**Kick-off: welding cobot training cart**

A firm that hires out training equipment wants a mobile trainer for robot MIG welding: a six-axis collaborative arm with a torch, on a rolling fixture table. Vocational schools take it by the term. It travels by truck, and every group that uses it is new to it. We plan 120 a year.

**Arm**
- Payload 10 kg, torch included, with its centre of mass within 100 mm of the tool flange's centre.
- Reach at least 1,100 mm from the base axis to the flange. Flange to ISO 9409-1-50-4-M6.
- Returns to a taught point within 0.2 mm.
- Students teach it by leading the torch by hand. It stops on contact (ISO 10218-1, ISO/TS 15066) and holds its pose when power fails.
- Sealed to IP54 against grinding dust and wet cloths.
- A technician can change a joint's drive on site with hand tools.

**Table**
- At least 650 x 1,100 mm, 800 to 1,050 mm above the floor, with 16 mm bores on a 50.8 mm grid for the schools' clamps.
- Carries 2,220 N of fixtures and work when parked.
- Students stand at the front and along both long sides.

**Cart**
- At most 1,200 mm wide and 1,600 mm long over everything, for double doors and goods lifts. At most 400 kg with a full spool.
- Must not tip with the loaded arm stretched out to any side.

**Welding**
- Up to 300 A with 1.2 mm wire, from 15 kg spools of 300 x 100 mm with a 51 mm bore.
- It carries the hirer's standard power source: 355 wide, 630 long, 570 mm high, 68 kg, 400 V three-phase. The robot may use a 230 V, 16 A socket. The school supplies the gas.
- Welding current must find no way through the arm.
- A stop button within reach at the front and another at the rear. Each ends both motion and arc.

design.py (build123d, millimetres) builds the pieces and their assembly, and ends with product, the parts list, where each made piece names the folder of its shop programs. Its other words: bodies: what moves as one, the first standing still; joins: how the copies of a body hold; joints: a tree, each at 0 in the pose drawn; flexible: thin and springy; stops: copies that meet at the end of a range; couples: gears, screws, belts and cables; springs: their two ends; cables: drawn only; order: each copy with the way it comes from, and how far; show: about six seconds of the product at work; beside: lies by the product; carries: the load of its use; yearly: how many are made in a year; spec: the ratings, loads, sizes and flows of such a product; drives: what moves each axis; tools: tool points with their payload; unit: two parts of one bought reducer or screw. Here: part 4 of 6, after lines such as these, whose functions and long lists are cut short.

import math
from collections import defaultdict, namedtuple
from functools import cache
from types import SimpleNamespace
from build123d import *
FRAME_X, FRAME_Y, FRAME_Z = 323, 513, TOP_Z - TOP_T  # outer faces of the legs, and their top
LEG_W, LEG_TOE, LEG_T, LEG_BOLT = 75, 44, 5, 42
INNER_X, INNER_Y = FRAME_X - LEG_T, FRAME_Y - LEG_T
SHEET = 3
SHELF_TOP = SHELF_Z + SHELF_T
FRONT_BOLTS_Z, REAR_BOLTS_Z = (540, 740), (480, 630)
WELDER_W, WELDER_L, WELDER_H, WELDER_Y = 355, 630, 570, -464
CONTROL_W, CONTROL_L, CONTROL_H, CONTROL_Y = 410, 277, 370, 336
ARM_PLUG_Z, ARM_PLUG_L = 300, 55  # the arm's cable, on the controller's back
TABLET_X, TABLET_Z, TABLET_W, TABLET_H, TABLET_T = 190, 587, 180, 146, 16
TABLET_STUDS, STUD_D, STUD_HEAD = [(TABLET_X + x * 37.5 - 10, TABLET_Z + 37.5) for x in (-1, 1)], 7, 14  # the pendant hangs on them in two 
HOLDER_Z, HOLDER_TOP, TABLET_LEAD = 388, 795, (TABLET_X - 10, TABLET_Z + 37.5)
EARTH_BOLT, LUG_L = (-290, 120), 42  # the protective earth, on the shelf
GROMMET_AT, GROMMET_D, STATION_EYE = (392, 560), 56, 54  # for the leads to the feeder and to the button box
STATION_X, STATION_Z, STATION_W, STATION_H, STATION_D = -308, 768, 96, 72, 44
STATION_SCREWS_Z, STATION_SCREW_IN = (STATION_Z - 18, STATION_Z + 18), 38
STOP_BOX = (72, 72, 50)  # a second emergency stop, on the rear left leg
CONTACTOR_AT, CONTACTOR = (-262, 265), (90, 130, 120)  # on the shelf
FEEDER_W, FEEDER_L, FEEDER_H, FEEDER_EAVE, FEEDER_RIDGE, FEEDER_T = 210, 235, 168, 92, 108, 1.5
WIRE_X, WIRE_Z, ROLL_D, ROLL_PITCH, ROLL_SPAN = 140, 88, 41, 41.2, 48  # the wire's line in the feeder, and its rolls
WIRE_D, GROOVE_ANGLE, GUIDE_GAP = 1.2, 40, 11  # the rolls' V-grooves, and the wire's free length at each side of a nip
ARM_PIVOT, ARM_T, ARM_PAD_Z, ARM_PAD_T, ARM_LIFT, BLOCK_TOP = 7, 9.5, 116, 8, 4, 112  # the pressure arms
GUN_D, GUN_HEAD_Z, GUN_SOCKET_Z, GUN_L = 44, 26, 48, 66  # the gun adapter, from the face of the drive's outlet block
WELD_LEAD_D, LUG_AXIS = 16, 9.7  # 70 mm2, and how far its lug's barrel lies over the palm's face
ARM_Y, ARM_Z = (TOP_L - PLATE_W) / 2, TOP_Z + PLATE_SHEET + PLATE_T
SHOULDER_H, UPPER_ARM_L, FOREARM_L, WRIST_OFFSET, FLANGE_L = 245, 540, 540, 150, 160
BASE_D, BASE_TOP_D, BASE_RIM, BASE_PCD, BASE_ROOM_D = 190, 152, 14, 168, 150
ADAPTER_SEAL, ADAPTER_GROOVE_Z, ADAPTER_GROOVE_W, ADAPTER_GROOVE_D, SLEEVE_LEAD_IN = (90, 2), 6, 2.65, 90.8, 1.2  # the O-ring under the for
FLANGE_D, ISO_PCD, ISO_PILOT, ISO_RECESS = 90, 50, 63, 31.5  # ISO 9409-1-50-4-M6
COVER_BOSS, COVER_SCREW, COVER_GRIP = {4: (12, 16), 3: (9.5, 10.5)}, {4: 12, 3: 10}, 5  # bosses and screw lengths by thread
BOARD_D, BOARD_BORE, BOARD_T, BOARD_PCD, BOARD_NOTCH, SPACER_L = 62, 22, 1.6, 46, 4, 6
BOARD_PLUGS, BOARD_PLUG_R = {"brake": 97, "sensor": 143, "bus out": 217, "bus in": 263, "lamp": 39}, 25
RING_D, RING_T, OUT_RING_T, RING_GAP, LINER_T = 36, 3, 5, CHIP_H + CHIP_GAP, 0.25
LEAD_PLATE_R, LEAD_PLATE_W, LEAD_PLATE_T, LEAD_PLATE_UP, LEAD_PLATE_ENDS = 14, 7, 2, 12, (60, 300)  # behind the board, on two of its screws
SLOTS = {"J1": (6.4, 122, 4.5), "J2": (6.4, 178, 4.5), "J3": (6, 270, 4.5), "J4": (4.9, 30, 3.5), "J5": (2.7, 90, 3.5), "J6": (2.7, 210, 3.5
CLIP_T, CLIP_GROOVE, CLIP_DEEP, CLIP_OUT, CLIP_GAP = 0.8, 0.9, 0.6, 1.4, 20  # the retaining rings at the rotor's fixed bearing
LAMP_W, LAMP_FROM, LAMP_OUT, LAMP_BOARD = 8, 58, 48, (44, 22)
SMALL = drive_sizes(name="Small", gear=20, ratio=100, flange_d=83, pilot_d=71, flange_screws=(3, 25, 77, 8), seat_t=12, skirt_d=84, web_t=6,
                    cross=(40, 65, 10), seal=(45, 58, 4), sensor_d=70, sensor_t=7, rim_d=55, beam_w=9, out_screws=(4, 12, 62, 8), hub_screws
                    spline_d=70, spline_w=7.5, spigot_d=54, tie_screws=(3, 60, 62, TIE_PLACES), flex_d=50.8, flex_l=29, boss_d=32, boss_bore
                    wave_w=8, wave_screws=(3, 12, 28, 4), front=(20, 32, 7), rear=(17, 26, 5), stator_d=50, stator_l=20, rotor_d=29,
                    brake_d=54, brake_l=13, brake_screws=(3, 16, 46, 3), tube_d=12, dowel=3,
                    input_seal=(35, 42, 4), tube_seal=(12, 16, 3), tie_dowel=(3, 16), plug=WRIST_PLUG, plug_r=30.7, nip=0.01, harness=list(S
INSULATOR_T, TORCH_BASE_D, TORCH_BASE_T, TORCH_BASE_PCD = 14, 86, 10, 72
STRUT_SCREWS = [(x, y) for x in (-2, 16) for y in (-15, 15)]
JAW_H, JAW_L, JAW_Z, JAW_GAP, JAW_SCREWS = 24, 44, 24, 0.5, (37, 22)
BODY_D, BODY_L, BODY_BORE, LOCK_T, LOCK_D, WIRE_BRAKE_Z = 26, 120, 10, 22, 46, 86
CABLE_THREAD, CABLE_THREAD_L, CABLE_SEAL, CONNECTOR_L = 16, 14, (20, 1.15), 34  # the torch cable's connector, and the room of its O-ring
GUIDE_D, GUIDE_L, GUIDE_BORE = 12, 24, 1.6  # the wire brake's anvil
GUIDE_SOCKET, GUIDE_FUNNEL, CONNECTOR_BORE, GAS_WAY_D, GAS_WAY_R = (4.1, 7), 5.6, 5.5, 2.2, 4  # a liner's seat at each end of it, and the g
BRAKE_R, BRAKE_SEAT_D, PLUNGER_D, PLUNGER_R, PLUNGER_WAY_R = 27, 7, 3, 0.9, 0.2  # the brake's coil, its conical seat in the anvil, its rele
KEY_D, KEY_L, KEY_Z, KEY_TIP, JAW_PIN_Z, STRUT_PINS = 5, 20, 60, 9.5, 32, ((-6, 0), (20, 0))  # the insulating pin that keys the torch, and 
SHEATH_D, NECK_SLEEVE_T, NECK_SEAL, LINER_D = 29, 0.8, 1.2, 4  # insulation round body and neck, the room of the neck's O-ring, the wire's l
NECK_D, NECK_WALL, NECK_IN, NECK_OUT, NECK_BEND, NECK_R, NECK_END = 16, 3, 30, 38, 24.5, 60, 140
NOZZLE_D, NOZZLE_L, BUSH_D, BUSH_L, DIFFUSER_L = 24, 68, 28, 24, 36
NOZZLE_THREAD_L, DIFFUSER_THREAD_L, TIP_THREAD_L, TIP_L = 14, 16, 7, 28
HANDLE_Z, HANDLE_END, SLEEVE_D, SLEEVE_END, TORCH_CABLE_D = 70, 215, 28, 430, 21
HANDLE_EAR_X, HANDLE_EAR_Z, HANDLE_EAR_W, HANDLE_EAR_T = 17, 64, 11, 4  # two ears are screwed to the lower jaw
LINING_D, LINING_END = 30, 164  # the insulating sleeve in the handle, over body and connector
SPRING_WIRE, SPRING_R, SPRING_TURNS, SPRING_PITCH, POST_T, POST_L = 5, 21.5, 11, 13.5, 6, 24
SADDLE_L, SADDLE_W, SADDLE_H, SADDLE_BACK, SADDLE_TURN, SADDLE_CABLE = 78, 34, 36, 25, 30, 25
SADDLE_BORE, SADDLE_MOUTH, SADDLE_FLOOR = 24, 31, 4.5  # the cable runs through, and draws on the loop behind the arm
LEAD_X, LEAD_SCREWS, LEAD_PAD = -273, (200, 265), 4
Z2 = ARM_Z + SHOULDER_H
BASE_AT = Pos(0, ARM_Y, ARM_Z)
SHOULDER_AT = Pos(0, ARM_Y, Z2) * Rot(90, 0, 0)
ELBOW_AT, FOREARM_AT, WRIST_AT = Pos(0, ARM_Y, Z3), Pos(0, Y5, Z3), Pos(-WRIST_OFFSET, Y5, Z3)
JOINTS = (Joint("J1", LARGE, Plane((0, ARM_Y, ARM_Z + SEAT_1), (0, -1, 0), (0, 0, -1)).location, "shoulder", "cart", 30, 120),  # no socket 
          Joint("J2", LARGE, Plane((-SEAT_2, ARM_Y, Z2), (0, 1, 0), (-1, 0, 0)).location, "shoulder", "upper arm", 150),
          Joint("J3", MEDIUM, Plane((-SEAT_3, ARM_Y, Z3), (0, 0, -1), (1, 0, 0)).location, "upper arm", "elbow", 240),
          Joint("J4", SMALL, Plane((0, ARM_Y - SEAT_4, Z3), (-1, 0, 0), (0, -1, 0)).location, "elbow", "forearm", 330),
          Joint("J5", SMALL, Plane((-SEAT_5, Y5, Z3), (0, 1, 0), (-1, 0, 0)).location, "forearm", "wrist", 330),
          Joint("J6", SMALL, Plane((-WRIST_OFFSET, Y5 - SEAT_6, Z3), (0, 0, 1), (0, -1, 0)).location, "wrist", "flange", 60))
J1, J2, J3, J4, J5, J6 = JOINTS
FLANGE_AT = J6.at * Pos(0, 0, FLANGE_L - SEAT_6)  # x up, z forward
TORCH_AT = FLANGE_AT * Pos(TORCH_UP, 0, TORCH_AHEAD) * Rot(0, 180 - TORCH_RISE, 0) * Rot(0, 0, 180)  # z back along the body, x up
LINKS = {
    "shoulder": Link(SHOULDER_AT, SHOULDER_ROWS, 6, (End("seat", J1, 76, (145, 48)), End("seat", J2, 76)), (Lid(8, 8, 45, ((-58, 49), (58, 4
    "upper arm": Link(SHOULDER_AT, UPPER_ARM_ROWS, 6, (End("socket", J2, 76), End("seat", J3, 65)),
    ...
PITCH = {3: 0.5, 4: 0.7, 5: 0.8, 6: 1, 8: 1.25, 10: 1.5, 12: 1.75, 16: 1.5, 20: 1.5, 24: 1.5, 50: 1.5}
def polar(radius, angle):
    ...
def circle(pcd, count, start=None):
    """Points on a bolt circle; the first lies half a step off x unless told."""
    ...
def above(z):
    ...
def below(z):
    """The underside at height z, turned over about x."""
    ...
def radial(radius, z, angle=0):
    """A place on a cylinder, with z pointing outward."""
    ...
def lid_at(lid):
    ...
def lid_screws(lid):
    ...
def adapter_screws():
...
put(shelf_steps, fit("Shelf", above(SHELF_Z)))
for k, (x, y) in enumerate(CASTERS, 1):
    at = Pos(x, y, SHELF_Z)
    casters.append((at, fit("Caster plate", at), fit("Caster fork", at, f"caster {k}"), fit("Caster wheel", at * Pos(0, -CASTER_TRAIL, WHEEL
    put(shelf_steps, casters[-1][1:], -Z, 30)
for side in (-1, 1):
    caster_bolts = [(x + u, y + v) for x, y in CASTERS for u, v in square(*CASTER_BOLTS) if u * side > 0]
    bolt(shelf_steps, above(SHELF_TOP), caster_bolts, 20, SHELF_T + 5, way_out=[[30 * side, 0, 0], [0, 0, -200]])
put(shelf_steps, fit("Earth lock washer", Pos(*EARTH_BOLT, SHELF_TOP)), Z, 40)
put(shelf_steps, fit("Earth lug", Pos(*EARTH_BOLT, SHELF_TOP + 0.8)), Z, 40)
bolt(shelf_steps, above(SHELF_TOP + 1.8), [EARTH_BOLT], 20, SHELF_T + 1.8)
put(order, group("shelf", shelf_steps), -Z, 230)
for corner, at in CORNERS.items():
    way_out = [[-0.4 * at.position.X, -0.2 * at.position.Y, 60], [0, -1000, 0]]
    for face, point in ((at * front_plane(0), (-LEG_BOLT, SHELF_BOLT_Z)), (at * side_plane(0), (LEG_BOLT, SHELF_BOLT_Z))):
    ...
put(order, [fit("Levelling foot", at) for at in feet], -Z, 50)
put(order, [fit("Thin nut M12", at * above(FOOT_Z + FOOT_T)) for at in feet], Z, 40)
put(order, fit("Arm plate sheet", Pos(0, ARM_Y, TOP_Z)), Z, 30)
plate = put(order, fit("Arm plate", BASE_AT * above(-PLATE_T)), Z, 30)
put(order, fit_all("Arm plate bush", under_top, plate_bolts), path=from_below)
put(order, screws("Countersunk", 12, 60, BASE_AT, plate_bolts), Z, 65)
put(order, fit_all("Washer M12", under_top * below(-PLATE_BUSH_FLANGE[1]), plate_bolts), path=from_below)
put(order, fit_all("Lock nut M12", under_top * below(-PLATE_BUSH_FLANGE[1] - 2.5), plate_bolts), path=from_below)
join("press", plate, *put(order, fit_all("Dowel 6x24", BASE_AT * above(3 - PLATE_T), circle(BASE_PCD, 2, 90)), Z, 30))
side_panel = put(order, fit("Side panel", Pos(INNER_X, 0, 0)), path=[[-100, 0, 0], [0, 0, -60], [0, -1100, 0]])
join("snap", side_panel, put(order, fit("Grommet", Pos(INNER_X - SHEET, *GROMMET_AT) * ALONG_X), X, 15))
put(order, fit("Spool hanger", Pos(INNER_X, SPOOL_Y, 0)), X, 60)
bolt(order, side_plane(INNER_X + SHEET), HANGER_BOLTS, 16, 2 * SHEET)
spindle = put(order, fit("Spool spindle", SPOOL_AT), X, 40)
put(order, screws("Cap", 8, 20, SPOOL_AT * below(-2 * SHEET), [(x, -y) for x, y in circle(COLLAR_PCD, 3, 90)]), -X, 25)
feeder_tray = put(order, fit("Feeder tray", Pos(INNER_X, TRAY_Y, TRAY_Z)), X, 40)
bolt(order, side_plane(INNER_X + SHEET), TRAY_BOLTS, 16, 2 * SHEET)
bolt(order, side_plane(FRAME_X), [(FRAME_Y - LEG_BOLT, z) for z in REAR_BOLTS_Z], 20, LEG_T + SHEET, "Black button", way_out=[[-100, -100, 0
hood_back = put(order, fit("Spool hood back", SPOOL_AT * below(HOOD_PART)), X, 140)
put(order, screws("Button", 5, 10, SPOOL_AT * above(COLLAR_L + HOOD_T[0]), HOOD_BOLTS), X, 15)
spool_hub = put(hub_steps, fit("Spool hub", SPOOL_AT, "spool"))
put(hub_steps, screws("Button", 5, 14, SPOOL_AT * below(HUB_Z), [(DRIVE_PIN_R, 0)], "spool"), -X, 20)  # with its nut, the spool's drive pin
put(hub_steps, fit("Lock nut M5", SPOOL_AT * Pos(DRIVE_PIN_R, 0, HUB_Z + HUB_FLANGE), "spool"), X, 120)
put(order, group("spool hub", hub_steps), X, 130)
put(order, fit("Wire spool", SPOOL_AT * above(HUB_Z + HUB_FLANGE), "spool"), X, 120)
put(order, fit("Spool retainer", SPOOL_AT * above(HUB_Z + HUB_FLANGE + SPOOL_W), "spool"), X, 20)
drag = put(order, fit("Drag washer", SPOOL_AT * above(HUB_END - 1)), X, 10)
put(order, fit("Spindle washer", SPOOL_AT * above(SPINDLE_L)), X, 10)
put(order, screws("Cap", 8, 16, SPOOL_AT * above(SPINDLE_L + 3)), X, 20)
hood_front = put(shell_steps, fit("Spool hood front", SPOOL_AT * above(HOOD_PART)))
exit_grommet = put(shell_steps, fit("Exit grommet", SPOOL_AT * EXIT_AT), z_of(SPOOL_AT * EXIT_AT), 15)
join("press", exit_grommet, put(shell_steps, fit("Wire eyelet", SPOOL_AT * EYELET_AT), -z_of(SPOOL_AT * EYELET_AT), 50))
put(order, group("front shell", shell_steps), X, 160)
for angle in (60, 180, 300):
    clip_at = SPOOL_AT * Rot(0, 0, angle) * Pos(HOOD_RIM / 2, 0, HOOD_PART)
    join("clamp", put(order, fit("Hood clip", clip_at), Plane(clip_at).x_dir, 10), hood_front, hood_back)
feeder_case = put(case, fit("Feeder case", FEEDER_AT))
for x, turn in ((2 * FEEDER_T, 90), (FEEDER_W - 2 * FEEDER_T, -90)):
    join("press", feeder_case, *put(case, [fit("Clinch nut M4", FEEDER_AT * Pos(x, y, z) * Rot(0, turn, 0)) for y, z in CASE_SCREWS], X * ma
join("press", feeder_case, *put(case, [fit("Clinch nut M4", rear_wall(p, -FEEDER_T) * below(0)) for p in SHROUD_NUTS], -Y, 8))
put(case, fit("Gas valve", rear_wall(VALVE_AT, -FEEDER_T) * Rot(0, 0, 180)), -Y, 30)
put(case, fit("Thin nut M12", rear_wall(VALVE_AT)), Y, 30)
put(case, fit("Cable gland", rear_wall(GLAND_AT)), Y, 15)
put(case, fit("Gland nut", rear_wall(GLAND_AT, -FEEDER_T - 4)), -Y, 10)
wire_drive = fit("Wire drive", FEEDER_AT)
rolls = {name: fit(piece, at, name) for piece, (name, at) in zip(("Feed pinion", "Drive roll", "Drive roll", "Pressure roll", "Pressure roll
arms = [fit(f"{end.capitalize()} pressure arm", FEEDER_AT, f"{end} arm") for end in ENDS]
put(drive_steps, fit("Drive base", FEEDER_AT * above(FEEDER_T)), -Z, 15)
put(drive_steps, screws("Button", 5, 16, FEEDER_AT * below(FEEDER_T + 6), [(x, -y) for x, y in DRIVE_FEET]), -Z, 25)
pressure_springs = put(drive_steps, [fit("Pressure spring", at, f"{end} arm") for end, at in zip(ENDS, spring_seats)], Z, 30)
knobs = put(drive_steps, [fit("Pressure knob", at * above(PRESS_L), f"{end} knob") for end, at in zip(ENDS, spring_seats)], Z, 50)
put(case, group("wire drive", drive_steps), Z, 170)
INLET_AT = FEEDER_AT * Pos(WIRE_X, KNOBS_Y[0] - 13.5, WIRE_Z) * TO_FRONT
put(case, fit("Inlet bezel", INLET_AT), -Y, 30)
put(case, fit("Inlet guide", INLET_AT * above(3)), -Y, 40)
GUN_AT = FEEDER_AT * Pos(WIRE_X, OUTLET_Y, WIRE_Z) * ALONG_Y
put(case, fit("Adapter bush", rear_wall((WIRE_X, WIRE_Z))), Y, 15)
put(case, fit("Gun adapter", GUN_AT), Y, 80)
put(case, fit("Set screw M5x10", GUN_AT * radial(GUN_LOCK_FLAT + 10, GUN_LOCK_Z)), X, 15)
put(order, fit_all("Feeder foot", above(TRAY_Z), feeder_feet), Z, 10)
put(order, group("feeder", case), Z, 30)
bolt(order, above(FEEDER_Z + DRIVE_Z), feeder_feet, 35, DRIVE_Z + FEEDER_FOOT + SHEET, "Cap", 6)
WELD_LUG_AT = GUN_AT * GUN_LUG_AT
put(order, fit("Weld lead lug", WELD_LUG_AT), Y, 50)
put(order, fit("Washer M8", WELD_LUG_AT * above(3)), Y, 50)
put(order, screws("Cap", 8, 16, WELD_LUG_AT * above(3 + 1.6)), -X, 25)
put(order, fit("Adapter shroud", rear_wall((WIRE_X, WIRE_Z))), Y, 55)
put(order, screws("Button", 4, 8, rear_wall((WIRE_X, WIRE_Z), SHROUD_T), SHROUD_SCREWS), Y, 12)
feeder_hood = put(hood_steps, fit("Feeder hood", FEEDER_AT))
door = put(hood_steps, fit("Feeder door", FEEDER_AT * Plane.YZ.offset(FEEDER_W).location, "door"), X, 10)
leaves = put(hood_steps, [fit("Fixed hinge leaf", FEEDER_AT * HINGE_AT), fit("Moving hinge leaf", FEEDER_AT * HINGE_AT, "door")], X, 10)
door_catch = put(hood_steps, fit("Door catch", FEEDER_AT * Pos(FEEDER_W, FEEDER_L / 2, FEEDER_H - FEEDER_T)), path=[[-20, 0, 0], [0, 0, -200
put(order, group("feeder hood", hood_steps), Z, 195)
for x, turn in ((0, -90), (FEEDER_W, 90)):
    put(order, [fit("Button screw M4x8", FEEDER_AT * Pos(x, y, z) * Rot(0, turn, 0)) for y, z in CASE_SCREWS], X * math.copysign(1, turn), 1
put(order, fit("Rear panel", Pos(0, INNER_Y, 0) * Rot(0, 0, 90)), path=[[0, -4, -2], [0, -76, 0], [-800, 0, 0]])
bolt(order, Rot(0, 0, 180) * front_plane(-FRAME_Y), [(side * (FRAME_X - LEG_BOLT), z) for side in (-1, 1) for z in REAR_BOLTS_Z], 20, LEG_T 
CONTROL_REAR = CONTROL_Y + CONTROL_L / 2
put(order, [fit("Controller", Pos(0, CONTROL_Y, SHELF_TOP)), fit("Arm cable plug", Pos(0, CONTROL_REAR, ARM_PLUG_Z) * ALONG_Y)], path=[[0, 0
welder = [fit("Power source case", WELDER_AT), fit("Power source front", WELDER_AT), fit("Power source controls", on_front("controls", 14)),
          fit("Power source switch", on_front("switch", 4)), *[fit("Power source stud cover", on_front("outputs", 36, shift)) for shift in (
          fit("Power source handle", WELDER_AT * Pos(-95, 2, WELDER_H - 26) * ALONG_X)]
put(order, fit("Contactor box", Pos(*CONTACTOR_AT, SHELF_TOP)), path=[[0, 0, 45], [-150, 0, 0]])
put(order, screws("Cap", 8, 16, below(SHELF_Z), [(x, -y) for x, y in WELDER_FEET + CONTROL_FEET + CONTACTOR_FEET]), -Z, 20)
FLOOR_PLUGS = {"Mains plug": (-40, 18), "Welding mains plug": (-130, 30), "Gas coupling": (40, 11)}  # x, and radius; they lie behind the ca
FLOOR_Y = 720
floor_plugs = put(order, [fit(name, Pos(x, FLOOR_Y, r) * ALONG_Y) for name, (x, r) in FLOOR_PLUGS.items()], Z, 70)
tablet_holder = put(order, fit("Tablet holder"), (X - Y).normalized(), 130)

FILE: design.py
bolt(order, front_plane(-FRAME_Y - SHEET), [(FRAME_X - LEG_BOLT, FRONT_BOLTS_Z[1])], 20, LEG_T + SHEET, way_out=[[0, 100, 45], [-700, 0, 0]])
for kind, z in zip(("Black button", "Button"), FRONT_BOLTS_Z):
    bolt(order, side_plane(FRAME_X + SHEET), [(LEG_BOLT - FRAME_Y, z)], 25, LEG_T + 2 * SHEET, kind, way_out=[[-50, 80, 0], [0, 0, 785 - z], [-650, 0, 0]])
pendant = []
TABLET_AT = Pos(TABLET_X, -FRAME_Y - SHEET, TABLET_Z) * TO_FRONT
put(pendant, [fit("Tablet cradle", TABLET_AT, "pendant"), fit("Tablet", TABLET_AT * above(TABLET_T - 7), "pendant"), fit("Stop button", TABLET_AT * Pos(36, TABLET_H / 2, TABLET_T / 2 + 3) * ALONG_Y, "pendant")])
studs = put(pendant, fit_all("Pendant stud", TABLET_AT * below(0), [(x - TABLET_X, TABLET_Z - z) for x, z in TABLET_STUDS], "pendant"), Y, 12)
put(order, group("pendant", pendant), path=[[0, 0, 50], [0, -150, 0]])
STOP_AT = Pos(-FRAME_X, FRAME_Y - STATION_SCREW_IN, STATION_Z) * Rot(0, 0, -90) * TO_FRONT
put(order, [fit("Stop box", STOP_AT), fit("Stop box button", STOP_AT * above(STOP_BOX[2]))], -X, 20)
put(order, screws("Cap", 5, 12, STOP_AT * below(-LEG_T), [(0, z - STATION_Z) for z in STATION_SCREWS_Z]), path=[[40, 0, 0], [0, -100, 0], [-150, 0, 0]])
put(order, fit("Button box", Pos(STATION_X, -FRAME_Y, STATION_Z) * TO_FRONT), -Y, 20)
STATION_BACK = Pos(STATION_SCREW_IN - FRAME_X, SHEET - INNER_Y, STATION_Z)
station_plate = put(order, fit("Button box plate", STATION_BACK * TO_FRONT), Y, 20)
join("snap", station_plate, put(order, fit("Small grommet", STATION_BACK * TO_FRONT * Pos(STATION_EYE, 0)), -Y, 15))
put(order, screws("Cap", 5, 16, STATION_BACK * ALONG_Y, [(0, z - STATION_Z) for z in STATION_SCREWS_Z]), path=[[0, 100, 0], [-120, 0, 0]])


# ---------------------------------------------------------------- the six drives
def board_at(joint):
    """The board's face toward the brake, with z pointing out of the drive's rear."""
    return joint.at * Rot(0, 0, joint.clock) * below(joint.drive.board_z)


def build_drive(joint):
    """Places one drive, and gives its steps on the bench with the copies that others name."""
    s, at, case, out, rotor = joint.drive, joint.at, joint.holds, joint.turns, joint.name + " rotor"
    front, rear, steps, motor, pinned = z_of(at), -z_of(at), [], [], []
    piece = lambda name, body, z=0, turn=0: fit(f"{s.name} {name}", at * above(z) * Rot(0, 0, turn), body)
    bearing = lambda sizes, z: [fit(f"Bearing {BEARINGS[sizes]} {ring}", at * above(z), body) for ring, body in (("inner ring", rotor), ("outer ring", case))]
    bolts = lambda pattern, face, body: screws("Cap", *pattern[:2], at * face, circle(*pattern[2:]), body)

    # The motor, with the wave generator on its shaft
    housing = put(motor, piece("motor housing", case))
    front_rings = put(motor, bearing(s.front, s.front_z - s.front[2]), front, 20)
    bore_clip = put(motor, piece("bore retaining ring", case, s.front_z), front, 15)
    input_seal = put(motor, piece("input seal", case, s.flex_z - 1 - s.input_seal[2]), front, 15)
    shaft = put(motor, piece("rotor shaft", rotor), front, 100)
    shaft_clip = put(motor, piece("shaft retaining ring", rotor, s.front_z - s.front[2] - CLIP_T), rear, 80)
    tube_seal = put(motor, piece("tube seal", rotor, s.flex_z + 5 - s.tube_seal[2]), front, 10)
    tube_bush = put(motor, piece("tube bush", rotor, s.board_z + RING_GAP), rear, 12)
    wave = put(motor, piece("wave generator", rotor), front, 15)
    put(motor, bolts(s.wave_screws, above(s.flex_z + s.wave_w), rotor), front, 20)
    magnets = put(motor, piece("rotor", rotor, s.stator_z - s.stator_l + 3), rear, 70)
    stator = put(motor, piece("stator", case), rear, 70)
    rear_rings = put(motor, bearing(s.rear, s.motor_z + 2 - s.rear[2]), rear, 35)
    put(motor, piece("end shield", case), rear, 35)

    # The torque sensor takes its dowel while its rim lies on the press's anvil, so that no force goes through its beams or the bearing
    sensor = put(pinned, piece("torque sensor", out))
    out_dowel = put(pinned, fit(f"Dowel {s.dowel}x8", at * Pos(s.out_screws[2] / 2, 0, s.out_z - 4), out), front, 10)

    # The output stage, with both splines in mesh
    gear_housing = put(steps, piece("gear housing", case))
    races = put(steps, [piece("crossed roller inner ring", out, 2), piece("crossed roller outer ring", case, 2)], front, 25)
    hub = put(steps, piece("output hub", out), rear, 55)
    put(steps, piece("bearing shim", out, s.race_z - s.nip / 2), front, 10)
    cap = put(steps, piece("bearing cap", case), front, 10)
    seal = put(steps, piece("lip seal", case, s.cap_z - s.seal[2]), front, 10)
    put(steps, group(f"{joint.name} sensor", pinned), front, 15)
    flex = put(steps, piece("flexspline", out), rear, 30)
    put(steps, bolts(s.hub_screws, above(s.beam_z), out), front, s.hub_screws[1] + 5)
    tie_pins = put(steps, fit_all("Dowel {}x{}".format(*s.tie_dowel), at * above(s.flex_z + 2 - dowel_reach(s)), tie_dowels(s), case), rear, 25)
    put(steps, piece("circular spline", case), rear, 25)

    # The wave generator enters the flexspline last, while the rotor is turned slowly by hand
    put(steps, group(f"{joint.name} motor", motor), rear, 30)
    put(steps, screws("Cap", *s.tie_screws[:2], at * below(s.shield_z + s.tie_screws[0]), tie_points(s), case), rear, s.tie_screws[1] + 5)
    put(steps, fit("Earth tag", at * earth_screw(s), case), rear, 35)
    put(steps, screws("Cap", 3, 6, at * earth_screw(s) * above(0.8), body=case), rear, 35)
    foil = put(steps, piece("gauge foil", out, s.beam_z), front, 10)
    seat_dowel = put(steps, fit(f"Dowel {s.dowel}x8", at * Pos(s.flange_screws[2] / 2, 0, -4), case), rear, 10)
    _, disc = put(steps, [piece("brake body", case, turn=joint.clock), piece("brake disc", rotor)], rear, 25)
    d, length = s.brake_screws[:2]
    put(steps, screws("Cap", d, length, at * below(s.brake_z + d + 0.5), [(x, -y) for x, y in brake_bolts(s)], case), rear, 20)
    motor_ring = put(steps, piece("motor encoder ring", rotor, s.board_z + RING_GAP), rear, 10)
    tube = put(steps, piece("cable tube", out), rear, 150)
    liner = put(steps, piece("cable liner", out), rear, 175)
    grommet_at = at * Rot(0, 0, joint.lay) * (above(s.pilot_z) if joint is J1 else below(s.beam_z))  # the harness passes J1 the other way
    grommet = put(steps, fit(f"{s.name} harness grommet", grommet_at, out), front, 25)
    plug = put(steps, fit(s.plug.name, at * plug_at(s), case), rear, 12)
    board, board_top = board_at(joint), board_at(joint) * above(BOARD_T)
    put(steps, fit_all("Board spacer", board * above(-SPACER_L), BOARD_HOLES, case), rear, 10)
    put(steps, fit({"J2": "Shoulder board", "J6": "Wrist board"}.get(joint.name, "Joint board"), board, case), rear, 12)
    put(steps, screws("Button", 3, 12, board_top, BOARD_HOLES[1:2], case), rear, 15)
    put(steps, piece("output encoder ring", out, s.end_z), rear, 10)
    set_screw = at * radial(s.tube_d / 2 + 7.3, s.end_z + OUT_RING_T / 2, 180)
    put(steps, fit("Set screw M3x8", set_screw, out), z_of(set_screw), 55)
    put(steps, fit_all("Lead plate spacer", board_top, LEAD_PLATE_HOLES, case), rear, 10)
    lead_plate = put(steps, fit("Lead plate", board_top * above(LEAD_PLATE_UP), case), rear, 10)
    put(steps, screws("Cap", 3, 25, board_top * above(LEAD_PLATE_UP + LEAD_PLATE_T), LEAD_PLATE_HOLES, case), rear, 30)
    tied = [("Sensor lead tie", "sensor"), ("Bus lead tie", "bus in" if joint is J1 else "bus out")][:1 if joint is J6 else 2]
    ties = put(steps, [fit(name, board_top * above(LEAD_PLATE_UP) * lead_tie_at(socket), case) for name, socket in tied], in_place="tied")

    join("press", shaft, front_rings[0], rear_rings[0], tube_seal, tube_bush)
    join("press", housing, input_seal)
    join("snap", housing, bore_clip)
    join("snap", shaft, shaft_clip)
    join("press", gear_housing, seat_dowel, *tie_pins)
    join("press", cap, seal)
    join("press", sensor, out_dowel, grommet)
    join("press", stator, plug)  # a keyed plug whose latch is not drawn
    join("glue", shaft, magnets, disc, motor_ring)
    join("glue", housing, stator, front_rings[1])
    join("glue", gear_housing, races[1])
    join("glue", hub, races[0], tube)
    join("glue", tube, liner)
    join("glue", sensor, foil)
    join("tie", lead_plate, *ties)
    return SimpleNamespace(steps=steps, stator=stator, magnets=magnets, wave=wave, flex=flex)


def seal_drive(steps, joint):
    """Screws a drive to its casting and lays the seal round its flange, where the next link shuts it in."""
    s, front = joint.drive, z_of(joint.at)
    put(steps, screws("Cap", *s.flange_screws[:2], joint.at * above(s.cap_z), circle(*s.flange_screws[2:]), joint.holds), front, s.flange_screws[1] + 5)
    put(steps, fit(f"{s.name} seam seal", joint.at, joint.holds), front, 45)


def seat_drive(joint):
    put(order, group(f"{joint.name} drive", drives[joint.name].steps), z_of(joint.at), 145)
    seal_drive(order, joint)


def hang_link(steps, joint, name, at):
    """Screws the next link to a drive's output."""
    s, front = joint.drive, z_of(joint.at)
    link = put(steps, fit(name, at, joint.turns), front, 45)
    put(steps, screws("Cap", *s.out_screws[:2], joint.at * above(s.out_z + s.web_t), circle(*s.out_screws[2:]), joint.turns), front, s.out_screws[1] + 2)
    return link


BEARINGS = {(17, 26, 5): 6803, (20, 32, 7): 6804, (25, 37, 7): 6805, (30, 42, 7): 6806}
drives = {joint.name: build_drive(joint) for joint in JOINTS}

# ---------------------------------------------------------------- the arm, from the base out
foot = drives["J1"].steps
shoulder = put(foot, fit("Shoulder housing", SHOULDER_AT, "shoulder"), Z, 145)
join("glue", shoulder, put(foot, fit("Base ring", J1.at, "shoulder"), -Z, 90))
seal_drive(foot, J1)
hang_link(foot, J1, "Base", J1.at)
put(foot, fit("Earth tag", J1.at * BASE_EARTH), -Z, 30)
put(foot, screws("Cap", 3, 6, J1.at * BASE_EARTH * above(0.8)), -Z, 30)
put(order, group("base with J1", foot), Z, 30)
for x, y in circle(BASE_PCD, 4):
    put(order, screws("Cap", 8, 30, BASE_AT * above(BASE_RIM), [(x, y)]), path=[[0, 0, 55], numbers((4 * x, 4 * y, 0))])
BASE_GLAND_AT = J1.at * GLAND_SEAT
put(order, fit("Base gland", BASE_GLAND_AT), z_of(BASE_GLAND_AT), 20)
seat_drive(J2)
hang_link(order, J2, "Upper arm", SHOULDER_AT)
seat_drive(J3)
elbow = hang_link(order, J3, "Elbow housing", ELBOW_AT)
join("glue", elbow, put(order, fit("Elbow ring", J4.at, "elbow"), -Y, 60))
seat_drive(J4)
adapter = hang_link(order, J4, "Forearm adapter", J4.at)
put(order, fit("Forearm seal", J4.at * above(ADAPTER_GROOVE_Z + ADAPTER_GROOVE_W / 2), "forearm"), -Y, 60)
put(order, fit("Forearm", FOREARM_AT, "forearm"), -Y, 65)
join("press", adapter, put(order, fit("Dowel 5x12", J4.at * ADAPTER_PIN * above(-6), "forearm"), z_of(J4.at * ADAPTER_PIN), 20))
for place in adapter_screws():  # their heads, and the dowel's, are laid in a sealant that stays soft
    put(order, screws("Countersunk", 5, 16, J4.at * place, body="forearm"), z_of(J4.at * place), 20)
seat_drive(J5)
hang_link(order, J5, "Wrist housing", WRIST_AT)
seat_drive(J6)
tool_flange = hang_link(order, J6, "Tool flange", J6.at)

COVERS = {"Shoulder": ("shoulder", 0), "Lower arm": ("upper arm", 0), "Upper arm": ("upper arm", 1), "Elbow": ("elbow", 0), "Forearm": ("forearm", 0), "Wrist": ("wrist", 0)}
for label, (name, index) in COVERS.items():
    link = LINKS[name]
    lid = link.lids[index]
    at = link.at * lid_at(lid)
    put(order, fit(f"{label} gasket", at, name), z_of(at), 15)
    cover = fit(f"{label} cover", link.at, name)
    if name == "shoulder":
        lamp = []
        put(lamp, cover)
        join("glue", cover, put(lamp, fit("Lamp diffuser", link.at, name), z_of(at), 30))
        put(lamp, fit("Lamp board", at * above(LAMP_OUT - BOARD_T), name), -z_of(at), 60)
        put(lamp, fit_all("Tapping screw", at * below(LAMP_OUT - BOARD_T), lamp_posts(), name), -z_of(at), 15)
        cover = group("lamp cover", lamp)
    put(order, cover, z_of(at), 70)
    put(order, screws("Cap", lid.d, COVER_SCREW[lid.d], at * above(COVER_GRIP), lid_screws(lid), name), z_of(at), 45)

LEAD_AT = Plane((LEAD_X - LEAD_PAD, ARM_Y, Z2), (0, -1, 0), (-1, 0, 0)).location
put(order, fit_all("Holder pad", LEAD_AT * above(-LEAD_PAD), [(0, z) for z in LEAD_SCREWS], "upper arm"), -X, 10)
put(order, fit("Lead holder", LEAD_AT, "upper arm"), -X, 10)
put(order, screws("Black button", 5, 14, LEAD_AT * above(SHEET), [(0, z) for z in LEAD_SCREWS], "upper arm"), -X, 20)
CLIP_AT = ELBOW_AT * side_holes("elbow")[0].at
put(order, fit("Cable clip", CLIP_AT, "elbow"), Z, 10)
put(order, screws("Button", 4, 8, CLIP_AT * above(1.5), body="elbow"), Z, 12)

# ---------------------------------------------------------------- torch
join("press", tool_flange, put(order, fit("Dowel 6x12", FLANGE_AT * Pos(-ISO_PCD / 2, 0, -6.5), "flange"), -Y, 12))
put(order, fit("Torch insulator", FLANGE_AT, "flange"), -Y, 15)
put(order, screws("Cap", 6, 14, FLANGE_AT * above(INSULATOR_T - 8), circle(ISO_PCD, 4), "flange"), -Y, 25)
bracket = []
strut = put(bracket, fit("Torch strut", STRUT_AT, "flange"))
join("press", strut, *put(bracket, fit_all("Dowel 4x8", FLANGE_AT * above(STRUT_Z - 4), STRUT_PINS, "flange"), Y, 10))
torch_base = put(bracket, fit("Torch base", FLANGE_AT, "flange"), Y, 15)
join("press", torch_base, put(bracket, fit("Dowel 4x8", FLANGE_AT * Pos(TORCH_BASE_PCD / 2, 0, INSULATOR_T - 4), "flange"), Y, 10))
put(bracket, screws("Cap", 5, 12, FLANGE_AT * below(INSULATOR_T + 6), STRUT_SCREWS, "flange"), Y, 22)
put(order, group("torch bracket", bracket), -Y, 15)
put(order, screws("Cap", 5, 20, FLANGE_AT * above(STRUT_Z), TORCH_BASE_BOLTS, "flange"), -Y, 25)

torch, back, up, ahead = [], z_of(TORCH_AT), Plane(TORCH_AT).x_dir, z_of(NOZZLE_AT)
torch_body = put(torch, fit("Torch body", TORCH_AT, "flange"))
join("glue", torch_body, put(torch, fit("Body insulator", TORCH_AT, "flange"), -back, 80))
put(torch, fit("Neck seal", TORCH_AT * above(NECK_IN + NECK_SEAL / 2), "flange"), -back, 40)
put(torch, fit("Neck collar", TORCH_AT, "flange"), -back, 30)
neck_steps = []
neck = put(neck_steps, fit("Torch neck", TORCH_AT, "flange"))
put(neck_steps, fit("Neck sleeve", TORCH_AT, "flange"), along=neck)  # slid on, then shrunk
boot = put(neck_steps, fit("Nut boot", TORCH_AT, "flange"), back, 45)  # rolled back while the nut is tightened
neck_nut = put(neck_steps, fit("Neck nut", TORCH_AT, "flange"), back, 45)
join("press", neck_nut, boot)
join("crimp", neck, put(neck_steps, fit("Neck ring", TORCH_AT, "flange"), back, 40))
put(torch, group("neck", neck_steps), -back, 40)
put(torch, fit("Neck screw", TORCH_AT * radial(NECK_D / 2, NECK_SCREW_Z), "flange"), up, 25)
join("press", neck, put(torch, fit("Nozzle bush", NOZZLE_AT, "flange"), ahead, 35))
put(torch, fit("Gas diffuser", NOZZLE_AT, "flange"), ahead, 35)
put(torch, fit("Contact tip", NOZZLE_AT * above(DIFFUSER_L), "flange"), ahead, 15)
put(torch, fit("Gas nozzle", NOZZLE_AT, "flange"), ahead, 75)

put(torch, fit("Wire guide", TORCH_AT * above(WIRE_BRAKE_Z), "flange"), back, 50)  # with the neck's liner, which is bonded in its front socket
put(torch, fit("Connector seal", TORCH_AT * above(BODY_L - CABLE_SEAL[1] / 2), "flange"), back, 10)
put(torch, fit("Cable connector", TORCH_AT * above(BODY_L), "flange"), back, 20)
grip = []
handle = put(grip, fit("Torch handle", TORCH_AT, "flange"))
join("glue", handle, *put(grip, [fit("Teach button", TORCH_AT * radial(TEACH_SEAT, z), "flange") for z in TEACH_KEYS], up, 20))
join("glue", handle, put(grip, fit("Enabling switch", TORCH_AT * radial(ENABLE_SEAT, ENABLE_Z, 180), "flange"), -up, 25))
join("glue", handle, put(grip, fit("Connector sleeve", TORCH_AT, "flange"), -back, 110))
put(torch, group("handle", grip), back, 100)
put(torch, fit("Wire brake", TORCH_AT * radial(BRAKE_R, WIRE_BRAKE_Z), "flange"), up, 30)
join("press", handle, put(torch, fit("Cable sleeve", TORCH_AT * above(HANDLE_END - 20), "flange"), back, 30))
join("press", strut, put(order, fit("Dowel 4x8", TORCH_AT * radial(-JAW_H - 4, JAW_PIN_Z), "flange"), up, 15))
join("glue", strut, put(order, fit("Torch key", TORCH_AT * radial(-KEY_TIP - KEY_L, KEY_Z), "flange"), up, 15))
LOWER_JAW_AT = TORCH_AT * above(JAW_Z) * Rot(0, 0, 180)
put(order, fit("Torch jaw", LOWER_JAW_AT, "flange"), up, 30)
put(order, group("torch", torch), up, 50)
put(order, fit("Torch jaw", TORCH_AT * above(JAW_Z), "flange"), up, 30)
put(order, screws("Cap", 5, 55, TORCH_AT * JAW_FRAME * above(JAW_H), JAW_BOLTS, "flange"), up, 60)
for seat in EAR_SEATS:
    put(order, screws("Black button", 4, 12, LOWER_JAW_AT * seat * above(HANDLE_EAR_T), body="flange"), z_of(LOWER_JAW_AT * seat), 15)

# ---------------------------------------------------------------- cable holder
liner = put(order, fit("Clamp liner", CLAMP_AT * above(2), "forearm"), in_place="wound")
halves = [put(order, fit("Upper arm clamp", CLAMP_AT, "forearm"), Z, 60), put(order, fit("Lower arm clamp", CLAMP_AT * Rot(0, 0, 180), "forearm"), -Z, 60)]
put(order, screws("Cap", 5, 16, CLAMP_AT * clamp_holes(True)[0].at, clamp_holes(True)[0].points, "forearm"), Z, 20)
join("clamp", liner, *halves, "Forearm-1")
lower_post = put(order, fit("Lower spring post", POST_AT, "forearm"), Z, 10)
put(order, screws("Cap", 6, 20, POST_AT * above(11), body="forearm"), Z, 45)
spring = put(order, fit("Cable spring", POST_AT * above(POST_T + SPRING_WIRE / 2), "forearm"), Z, 35)
UPPER_POST_AT = POST_AT * below(2 * POST_T + SPRING_H)
join("press", spring, lower_post, put(order, fit("Upper spring post", UPPER_POST_AT, "forearm"), Z, 35))  # the coils are twisted open onto the posts and then locked by screws
put(order, [fit("Cap screw M4x8", at * COIL_LOCK, "forearm") for at in (POST_AT, UPPER_POST_AT)], -X, 20)
put(order, fit("Cable saddle", SADDLE_AT, "forearm"), Z, 10)
put(order, fit("Washer M6", SADDLE_AT * above(SADDLE_FLOOR), "forearm"), Z, 45)
put(order, screws("Cap", 6, 16, SADDLE_AT * above(SADDLE_FLOOR + 1.6), body="forearm"), Z, 45)


# ================================================================ electrics
# Rails, and what hangs on them; each cable below is one jacket with all its cores, but for the pairs of single wires:
#   400 V three phase, 27 A: plug and cord, contactor box, power source and its breaker. It gives the arc up to 450 A, of which the air-cooled torch takes 350:
#       weld lead, gun adapter, torch cable, cable connector, body, cutting ring, neck, diffuser, tip, wire, work, top, work lead.
#       Body, connector and neck are insulated from the bracket, the hand and the handle's switches, the wire drive from its case, and the arm from the top.
#       It gives the feeder 40 V, 4 A (control cable to the feed motor and the gas valve).
#   230 V single phase, 16 A: plug and cord to the controller, which holds its breaker, the six servo amplifiers, the safety relays and the 24 V supply.
#   200 V motor power: amplifier n, arm cable plug, connection cable through the base's gland, motor cable n, keyed plug on stator n.
#       J1 to J3 peak at 11 A on 4 x 0.75 mm2; J4 to J6 peak at 3.5 A on 4 x 0.25 mm2. In the arm the cores lie loose in their sleeves, so that they bear the twist.
#       The harness is threaded through the joints and their grommets with bare crimped contacts, which then click into their plugs.
#   24 V, 2 A, with the RS-485 pair and the brake release line: connection cable, then the bus from board to board; the wrist board terminates it.
#       Each board reads its two encoder rings and its torque bridge (sensor lead) and switches its brake (brake lead, 0.4 A at most); the shoulder board feeds the lamp.
#       A sensor lead is four loose fine-stranded PTFE cores, which twist only between their grommet and their tie on the lead plate; the bus is tied there too.
#       A joint can't turn without power, so its board and the controller each keep its count of whole turns in EEPROM, and either restores the other's.
#       The contact stop has two channels: the torque bridge, and the motor's current with the wind-up between the two encoder rings.
#   24 V, 2 A: pendant, button box, stop box and the contactors' coils, on cables of their own; wire brake, teach buttons and the torch's enabling switch, on three cables inside the torch cable's jacket.
#   Either stop button opens both channels of the safety relays: these cut the amplifiers and the brakes' 24 V, and drop both contactors, which ends arc and wire feed. The enabling switches stop the arm alike.
#   Earth: a wire from the power source's case to a masked stud on the shelf, and toothed washers from there to frame and top;
#       the connection cable's earth core to a screw in the base, and each motor cable's to a screw on its drive, which is bolted bare to its link.
cables = []


def spot(at, x=0, y=0, z=0):
    return (at * Pos(x, y, z)).position


def lay(d, finish, corners, radius=None):
    """A cable along straight legs between (body, point) corners, each bent to three diameters' radius or more."""
    points = [Vector(p) for _, p in corners]
    legs = [b - a for a, b in zip(points, points[1:])]
    through = [(corners[0][0], points[0], legs[0].normalized())]
    for (body, _), p, before, after in zip(corners[1:], points[1:], legs, legs[1:]):
        a, b = before.normalized(), after.normalized()
        reach = (radius or 3.1 * d) * math.tan(math.radians(a.get_angle(b)) / 2)
        through += [(body, p - a * reach, a), (body, p + b * reach, b)] if reach > 0.5 else [(body, p, a if before.length > after.length else b)]
    through.append((corners[-1][0], points[-1], legs[-1].normalized()))
    cables.append({"d": d, "finish": finish, "through": [[body, numbers(p), numbers(way)] for body, p, way in through]})


def in_link(body, at, *points):
    return [(body, spot(at, *p)) for p in points]


def on_cart(*points):
    return [("cart", p) for p in points]


def tube_run(joint):
    """Through a drive's cable tube, from its encoder ring to beyond its output."""
    s = joint.drive
    return in_link(joint.holds, joint.at, (0, 0, s.end_z + OUT_RING_T)) + in_link(joint.turns, joint.at, (0, 0, s.out_z + 2))


# The trunk of the harness, in stretches; each ends with a joint's tube.
TRUNK = [
    in_link("cart", BASE_GLAND_AT, (2, 0, -11), (2, 0, -30)) + in_link("cart", BASE_AT, (0, 0, 11)) + tube_run(J1)[::-1],
    in_link("shoulder", SHOULDER_AT, (0, -34, 0), (44, -34, 0), (44, 0, 0)) + tube_run(J2),
    in_link("upper arm", SHOULDER_AT, (-212, 0, 0), (-215, 390, 0), (-252, 470, 0), (-252, UPPER_ARM_L, 0)) + tube_run(J3),
    in_link("elbow", ELBOW_AT, (0, 0, 0)) + tube_run(J4),
    in_link("forearm", FOREARM_AT, (0, 140, 0), (35, 66, 0), (35, 0, 0)) + tube_run(J5),
    in_link("wrist", WRIST_AT, (0, 0, 0)) + tube_run(J6),
]


def beside(slot):
    """The trunk's stretches, moved sideways to one cable's place in it."""
    corners = [corner for stretch in TRUNK for corner in stretch]
    ways = [(b[1] - a[1]).normalized() for a, b in zip(corners, corners[1:])]
    shift, moved = spot(BASE_GLAND_AT, *polar(*SLOTS[slot][:2])) - spot(BASE_GLAND_AT), []
    for (body, p), a, b in zip(corners, [ways[0], *ways], [*ways, ways[-1]]):
        shift = shift - a * shift.dot(a)
        shift = shift - a * (shift.dot(b) / (1 + a.dot(b)))
        moved.append((body, p + shift))
    return [[moved.pop(0) for _ in stretch] for stretch in TRUNK]


def behind(joint, point, rise):
    """The place over a point, rise behind a drive's board."""
    at = Plane(joint.at)
    local = at.to_local_coords(point)
    return joint.holds, at.from_local_coords((local.X, local.Y, joint.drive.board_z - BOARD_T - rise))


PAIR = ((-1, "red rubber"), (1, "black rubber"))  # the two wires of a coil or a lamp: how far each lies to the side, and its colour


def board_plug(joint, name, rise, aside=0):
    """The last leg of a lead, down into its socket on the joint board."""
    pad = spot(board_at(joint) * Rot(0, 0, BOARD_PLUGS[name]), BOARD_PLUG_R, aside, BOARD_T)
    return [behind(joint, pad, rise), (joint.holds, pad)]


def through_tie(joint, point, name, d):
    """From a point in the tube's mouth, over the lead plate and under its tie, into a socket."""
    rise, line = LEAD_PLATE_UP + LEAD_PLATE_T + d / 2, Plane(board_at(joint) * lead_tie_at(name))
    return [behind(joint, line.from_local_coords((line.to_local_coords(point).X, 0)), rise), *board_plug(joint, name, rise)]


bus, sense = beside("bus"), beside("sensor")
for n, joint in enumerate(JOINTS):
    s, stretches = joint.drive, beside(joint.name)
    plug = spot(joint.at * plug_at(s), z=-s.plug.body[2])
    rise = (24, 30, 22, 40, 17, 22)[n]
    if n == 0:
        way = stretches[0] + [behind(joint, stretches[0][-1][1], rise)]
    else:
        way = [corner for stretch in stretches[:n] for corner in stretch] + stretches[n][:(1, 2, 0, 2, 0)[n - 1]]
    if n in (3, 5):
        way.append((joint.holds, way[-1][1] + z_of(JOINTS[n - 1].at) * 14))
    lay(SLOTS[joint.name][2], "orange rubber", way + [behind(joint, plug, rise), (joint.holds, plug)])

    bus_d, sensor_d = SLOTS["bus"][2], SLOTS["sensor"][2]
    if n == 0:
        way = bus[0] + through_tie(joint, bus[0][-1][1], "bus in", bus_d)
    elif n == 1:
        way = board_plug(J1, "bus out", 24)[::-1]
    else:
        way = through_tie(JOINTS[n - 1], bus[n - 1][-2][1], "bus out", bus_d)[::-1] + bus[n - 1][-2:] + bus[n][:(2, 0, 2, 0)[n - 2]]
    if n in (3, 5):
        way.append((joint.holds, way[-1][1] + z_of(JOINTS[n - 1].at) * 14))
    lay(bus_d, "violet rubber", way + (board_plug(joint, "bus in", (28, 25, 40, 21, 22)[n - 1]) if n else []))

    rear, front = sense[n][-2:][::1 if n else -1]
    local = Plane(joint.at).to_local_coords(front[1])
    over_heads = s.beam_z + s.hub_screws[0] + 1.2
    gauge = in_link(joint.turns, joint.at, (foil_radius(s) + 2, 0, s.beam_z + 0.4), (foil_radius(s) + 2, 0, over_heads), (local.X, local.Y, over_heads))
    lay(sensor_d, "grey rubber", gauge + [rear] + through_tie(joint, rear[1], "sensor", sensor_d))

    side = -1 if joint is J2 else 1  # the motor cable's earth core goes on round the brake; at J2 over the top, clear of J1
    ring = [(*polar(s.tie_screws[2] / 2 + 0.5, side * angle), s.shield_z - 11) for angle in range(60, 151, 30)]
    tag = joint.at * earth_screw(s)
    lay(1.5, "green rubber", in_link(joint.holds, joint.at * plug_at(s), *[(0, side * (s.plug.body[1] / 2 + out), -3) for out in (0, 3)]) + in_link(joint.holds, joint.at, *ring)
        + in_link(joint.holds, tag, (0, 5 - side * 13, 13), (0, 5, 13), (0, 5, 6)))

    edge = max(s.brake_d, BOARD_D) / 2 + 4
    at = joint.at * Rot(0, 0, joint.clock - BOARD_PLUGS["brake"])
    for aside, colour in PAIR:
        coil = in_link(joint.holds, at, (s.brake_d / 2, -aside, s.brake_z + 4), (edge + 1.5 * (s is not SMALL), -aside, s.brake_z + 4))
        lay(1.3, colour, coil + [behind(joint, coil[1][1], 10)] + board_plug(joint, "brake", 10, aside))

base_tag = J1.at * BASE_EARTH  # the connection cable's earth core
lay(2.5, "green rubber", in_link("cart", BASE_GLAND_AT, (0, 0, -11), (0, 0, -24)) + in_link("cart", base_tag, (0, 22, 15), (0, 5, 15), (0, 5, 6)))

LAMP_AT = SHOULDER_AT * lid_at(LINKS["shoulder"].lids[0])
for aside, colour in PAIR:  # on the outer poles of a three-pole plug, so that it can't be swapped with the brake's
    lay(1.3, colour, board_plug(J2, "lamp", 26, 2 * aside)[::-1] + in_link("shoulder", LAMP_AT, (5.5, aside, 22), (5.5, aside, LAMP_OUT - BOARD_T)))


def drape(d, finish, points):
    """A cable that hangs free through (body, point, direction)."""
    cables.append({"d": d, "finish": finish, "through": [[body, numbers(Vector(p)), numbers(Vector(way).normalized())] for body, p, way in points]})


# The torch cable carries current, gas and wire. It runs through the saddle, so that the wrist draws up to 350 mm from the loop that hangs behind the arm.
GUN = spot(GUN_AT, z=GUN_SOCKET_Z)
saddle_way = Plane(SADDLE_AT).x_dir
TORCH_WAY = (("flange", spot(TORCH_AT, z=SLEEVE_END), back), ("forearm", (-128, 70, 2060), (0.35, 0.93, -0.1)), ("forearm", (-88, 152, 2013), (0.5, 0.65, -0.57)),
             *[("forearm", spot(SADDLE_AT, x - SADDLE_BACK, 0, SADDLE_CABLE), saddle_way) for x in (-3, SADDLE_L - 14)],
             ("forearm", (52, 312, 2005), (-0.2, 0.9, 0.4)), ("upper arm", (-15, 460, 2015), (-0.55, 0.8, -0.2)), ("upper arm", (-130, 614, 1858), (-0.25, 0.3, -0.92)),
             ("upper arm", (-150, 658, 1560), (0, 0.07, -1)), ("shoulder", (-150, 710, 1180), (0, 0.2, -1)), ("cart", (-100, 735, 830), (0.5, 0, -0.86)))
drape(TORCH_CABLE_D, "black rubber", [("flange", spot(TORCH_AT, z=BODY_L + 12), back), *TORCH_WAY, ("cart", (230, 660, 660), (1, -0.2, 0)), ("cart", (420, 595, 688), (0.85, -0.5, 0.17)),
                                      ("cart", GUN + Y * 24, -Y), ("cart", GUN, -Y)])
# To the controller: one cable from the teach buttons, and one from each channel of the enabling switch
for side, y, z, x in ((1, 0, TEACH_KEYS[1] + TEACH_D / 2, -80), (-1, -1.6, ENABLE_Z + ENABLE_D / 2, -95), (-1, 1.6, ENABLE_Z + ENABLE_D / 2, -110)):
    handle_way = [(LEAD_R, along, back) for along in sorted({z, LINING_END + 4})] + [(6, HANDLE_END - 18, back)]
    drape(3, "grey rubber", [*[("flange", spot(TORCH_AT, side * r, y, along), way) for r, along, way in handle_way], *TORCH_WAY,
                             ("cart", (x, 620, 440), (0, -0.5, -0.86)), ("cart", (x, CONTROL_REAR, 330), -Y)])
first_key, second_key = TEACH_KEYS
lay(3, "grey rubber", in_link("flange", TORCH_AT, (LEAD_R, 0, first_key + TEACH_D / 2), (LEAD_R, 0, second_key - TEACH_D / 2)))
for aside, colour in PAIR:  # wire brake
    way = ((33, WIRE_BRAKE_Z + 11), (33, BRAKE_LEAD_Z), (LEAD_R, BRAKE_LEAD_Z), (LEAD_R, first_key - TEACH_D / 2))
    lay(1.1, colour, in_link("flange", TORCH_AT, *[(x, 0.6 * aside, z) for x, z in way]))

# Coiled liners lead the wire from the cable into the guide's rear socket, and from its front socket to the tip
lay(LINER_D, "steel", in_link("flange", TORCH_AT, (0, 0, BODY_L + 12), (0, 0, GUIDE_Z + GUIDE_L - GUIDE_SOCKET[1])))
neck_way = in_link("flange", TORCH_AT, (0, 0, GUIDE_Z + GUIDE_SOCKET[1]), (0, 0, -NECK_OUT)) + in_link("flange", NOZZLE_AT, (0, 0, DIFFUSER_L - TIP_THREAD_L))
lay(LINER_D, "steel", neck_way, NECK_R)
lay(1.2, "copper", neck_way[-1:] + in_link("flange", NOZZLE_AT, (0, 0, DIFFUSER_L + TIP_L + 12)))  # the wire's stick-out

CONTROL_TOP, WELDER_REAR = SHELF_TOP + 14 + CONTROL_H, WELDER_Y + WELDER_L - 14
gy, gz = GROMMET_AT
work_lug, weld_lug = (spot(at, 0, LUG_L - 16, LUG_AXIS) for at in (WORK_LUG_AT, WELD_LUG_AT))
earth_lug = Vector(*EARTH_BOLT, SHELF_TOP + 4.5) + Y * (LUG_L - 16)
lay(14, "black rubber", in_link("cart", BASE_GLAND_AT, (0, 0, -11), (0, 0, 120)) + on_cart((20, 730, 930), (0, 590, 700), (0, 590, ARM_PLUG_Z), (0, CONTROL_REAR + ARM_PLUG_L, ARM_PLUG_Z)))  # connection cable
lay(WELD_LEAD_D, "black rubber", on_cart((110, WELDER_REAR, 680), (110, 260, 680), (230, gy - 12, gz + 6), (400, gy - 12, gz + 6), (weld_lug.X, weld_lug.Y, gz + 6), weld_lug))  # weld lead
lay(WELD_LEAD_D, "black rubber", on_cart((-110, WELDER_REAR, 620), (-110, 330, 620), (work_lug.X, 330, 790), (work_lug.X, 330, work_lug.Z), work_lug))  # work lead
lay(4, "green rubber", on_cart((-140, WELDER_REAR, 260), (-140, 185, 260), (EARTH_BOLT[0], 185, 260), (EARTH_BOLT[0], 185, earth_lug.Z), earth_lug))  # protective earth
gland, valve = (spot(FEEDER_AT, x, FEEDER_L, z) for x, z in (GLAND_AT, VALVE_AT))
lay(7, "black rubber", on_cart((40, WELDER_REAR, 640), (40, 300, 640), (240, gy + 8, gz + 11), (400, gy + 8, gz + 11), (gland.X, 420, 610), gland + Y * 60, gland - Y * 90))  # control cable
lay(3, "black rubber", on_cart(gland - Y * 12 + X * 4, gland - Y * 30 + X * 18, valve - Y * 30 - X * 13))  # gas valve's lead
lay(9, "black rubber", on_cart((FLOOR_PLUGS["Gas coupling"][0], FLOOR_Y, 11), (40, 620, 11), (230, 560, 330), (230, gy + 8, 330), (230, gy + 8, gz - 9), (440, gy + 8, gz - 9), (valve.X, 440, 600), valve + Y * 80, valve + Y * 26))  # gas hose
lay(5, "blue rubber", on_cart(valve - Y * 35.5, valve - Y * 56, valve + Vector(0, -56, 48), valve + Vector(0, -15, 48), valve + Vector(WIRE_X - VALVE_AT[0] - 13, -15, 48)))  # gas to the gun adapter
lay(6, "blue rubber", on_cart((-20, WELDER_REAR, 600), (-20, 260, 600), (-20, 260, CONTROL_TOP)))  # data cable
# The pendant's lead is a coiled cord behind the side panel, which draws out to 4 m
CORD_X, CORD_Z, CORD_Y, CORD_R, CORD_PITCH, CORD_TURNS = 240, 590, -420, 22, 20, 28
coil = [("cart", (CORD_X + x, CORD_Y + CORD_PITCH * k / 4, CORD_Z + z), (-z, CORD_PITCH / math.tau, x)) for k in range(4 * CORD_TURNS + 1) for x, z in [polar(CORD_R, 180 + 90 * k)]]
drape(7, "black rubber", [("pendant", (TABLET_LEAD[0], -FRAME_Y - SHEET, TABLET_LEAD[1]), Y), ("cart", (CORD_X - CORD_R - 10, CORD_Y - 45, TABLET_LEAD[1]), (0.5, 1, 0)), *coil,
                          ("cart", (CORD_X, 205, 520), (0.3, 1, -0.6)), ("cart", (CONTROL_W / 2, 260, 480), -X)])
eye = STATION_BACK.position + X * STATION_EYE
lay(5, "black rubber", on_cart((STATION_X + STATION_W / 2, -FRAME_Y - 24, STATION_Z), (eye.X, -FRAME_Y - 24, STATION_Z), eye + Y * 24, (eye.X, -440, 828), (eye.X, 300, 828), (-150, 300, 740), (-150, 300, CONTROL_TOP)))  # button box
lay(9, "black rubber", on_cart((-40, CONTROL_REAR, 260), (-40, 560, 260), (-40, 620, 18), (-40, FLOOR_Y, 18)))  # the controller's cord
cx, cy, contactor_top = *CONTACTOR_AT, SHELF_TOP + CONTACTOR[2]
lay(18, "black rubber", on_cart((-60, WELDER_REAR, 700), (-60, cy + 20, 700), (cx, cy + 20, 700), (cx, cy + 20, contactor_top)))  # contactors to the power source
lay(18, "black rubber", on_cart((cx + 30, cy + CONTACTOR[1] / 2, 270), (cx + 30, 570, 270), (-130, 620, 30), (-130, FLOOR_Y, 30)))  # the power source's cord, clear of the leg's cut edge
lay(5, "black rubber", on_cart((-CONTROL_W / 2, cy - 30, 360), (cx, cy - 30, 360), (cx, cy - 30, contactor_top)))  # the contactors' coils and feedback
stop_lead = spot(STOP_AT, STOP_BOX[0] / 2, 0, 20)
lay(5, "black rubber", on_cart(stop_lead, stop_lead - Y * 40, (-170, stop_lead.Y - 40, STATION_Z), (-170, stop_lead.Y - 40, CONTROL_TOP)))  # stop box
# The welding wire leaves the spool through a ceramic eyelet, and runs in an insulating conduit to the feeder's inlet.
eyelet = SPOOL_AT * EYELET_AT
conduit = [("cart", spot(eyelet, z=20), z_of(eyelet)), ("cart", spot(eyelet, z=34), z_of(eyelet)), ("cart", spot(INLET_AT, z=36), Y), ("cart", spot(INLET_AT, z=21), Y)]
drape(8, "black rubber", conduit)
drape(WIRE_D, "copper", [("cart", spot(SPOOL_AT, *polar(132.6, EXIT_TURN + 34), EXIT_Z - 16), z_of(eyelet)), ("cart", spot(eyelet, z=-12), z_of(eyelet)), *conduit, ("cart", GUN, Y)])


def tapped(d, points, z0, z1, pitch=None):
    return [{"male": False, "d": d, "pitch": pitch or PITCH[d], "from": [x, y, z0], "to": [x, y, z1]} for x, y in points]


def stud(d, z0, z1, pitch):
    return [{"male": True, "d": d, "pitch": pitch, "from": [0, 0, z0], "to": [0, 0, z1]}]


def thread(d, start, end):
    return [{"male": False, "d": d, "pitch": PITCH[d], "from": numbers(start), "to": numbers(end)}]


def hinge(name, on, moves, at, axis=None, **more):
    return {"name": name, "type": "hinge", "on": on, "moves": moves, "at": numbers(at.position), "axis": numbers(axis or z_of(at)), **more}


def pose(*angles):
    return dict(zip(AXES, angles))


# Each axis: range to either side, rated and peak torque at the joint (motor x ratio x 0.75, or the gear's limit), speed.
# The ranges are the arm's own; on the cart the controller's work zones keep arm and torch off the top and off each other.
# Each brake holds three times what the stretched arm and its payload drive back through the gear.
AXES = {"J1": (190, 279, 459, 120), "J2": (180, 279, 459, 120), "J3": (285, 140, 204, 180), "J4": (190, 40, 100, 180), "J5": (180, 40, 100, 180), "J6": (225, 40, 100, 180)}
# A pressure arm drops until the rolls' rims meet if there is no wire, and lifts until it meets its knob.
ARM_RANGE = (round(-math.degrees((ROLL_PITCH - ROLL_D) / (ROLL_SPAN / 2 - ARM_PIVOT)), 2), round(math.degrees(ARM_LIFT / (PIVOTS[0][0] - KNOBS_Y[0] + 4.5)), 1))

if __name__ == "__main__":
    assembly = Compound(children=[
        places["Front right leg"][0] * make_leg("front right"),  # Front right leg-1
        places["Rear right leg"][0] * make_leg("rear right"),  # Rear right leg-1
        places["Rear left leg"][0] * make_leg("rear left"),  # Rear left leg-1
        places["Front left leg"][0] * make_leg("front left"),  # Front left leg-1
        *[at * make_foot_plate() for at in places["Foot plate"]],  # Foot plate
        *[at * make_rail(True) for at in places["Side rail"]],  # Side rail
        *[at * make_rail(False) for at in places["End rail"]],  # End rail
        *[at * make_rib() for at in places["Cross rib"]],  # Cross rib
        places["Table top"][0] * make_table_top(),  # Table top-1
        places["Arm plate"][0] * make_arm_plate(),  # Arm plate-1
        places["Shelf"][0] * make_shelf(),  # Shelf-1
        places["Side panel"][0] * make_side_panel(),  # Side panel-1
        places["Rear panel"][0] * make_rear_panel(),  # Rear panel-1
        places["Tablet holder"][0] * make_tablet_holder(),  # Tablet holder-1
        places["Button box plate"][0] * make_station_plate(),  # Button box plate-1
        places["Spool hanger"][0] * make_spool_hanger(),  # Spool hanger-1
        places["Feeder tray"][0] * make_feeder_tray(),  # Feeder tray-1
        places["Lead holder"][0] * make_lead_holder(),  # Lead holder-1
        places["Feeder case"][0] * make_feeder_case(),  # Feeder case-1
        places["Feeder hood"][0] * make_feeder_hood(),  # Feeder hood-1
        places["Spool spindle"][0] * make_spool_spindle(),  # Spool spindle-1
        places["Spool hub"][0] * make_spool_hub(),  # Spool hub-1
        places["Spool hood back"][0] * make_spool_hood(False),  # Spool hood back-1
        places["Spool hood front"][0] * make_spool_hood(True),  # Spool hood front-1
        places["Base"][0] * make_base(),  # Base-1
        places["Shoulder housing"][0] * make_casting("shoulder"),  # Shoulder housing-1
        places["Upper arm"][0] * make_casting("upper arm"),  # Upper arm-1
        places["Elbow housing"][0] * make_casting("elbow"),  # Elbow housing-1
        places["Forearm"][0] * make_casting("forearm"),  # Forearm-1
        places["Wrist housing"][0] * make_casting("wrist"),  # Wrist housing-1
        places["Shoulder cover"][0] * make_cover("shoulder", 0),  # Shoulder cover-1
        places["Shoulder gasket"][0] * make_gasket("shoulder", 0),  # Shoulder gasket-1
        places["Lower arm cover"][0] * make_cover("upper arm", 0),  # Lower arm cover-1
        places["Lower arm gasket"][0] * make_gasket("upper arm", 0),  # Lower arm gasket-1
        places["Upper arm cover"][0] * make_cover("upper arm", 1),  # Upper arm cover-1
        places["Upper arm gasket"][0] * make_gasket("upper arm", 1),  # Upper arm gasket-1
        places["Elbow cover"][0] * make_cover("elbow", 0),  # Elbow cover-1
        places["Elbow gasket"][0] * make_gasket("elbow", 0),  # Elbow gasket-1
        places["Forearm cover"][0] * make_cover("forearm", 0),  # Forearm cover-1
        places["Forearm gasket"][0] * make_gasket("forearm", 0),  # Forearm gasket-1
        places["Wrist cover"][0] * make_cover("wrist", 0),  # Wrist cover-1
        places["Wrist gasket"][0] * make_gasket("wrist", 0),  # Wrist gasket-1
        places["Base ring"][0] * make_base_ring(),  # Base ring-1
        places["Elbow ring"][0] * make_elbow_ring(),  # Elbow ring-1
        places["Lamp diffuser"][0] * make_lamp_diffuser(),  # Lamp diffuser-1
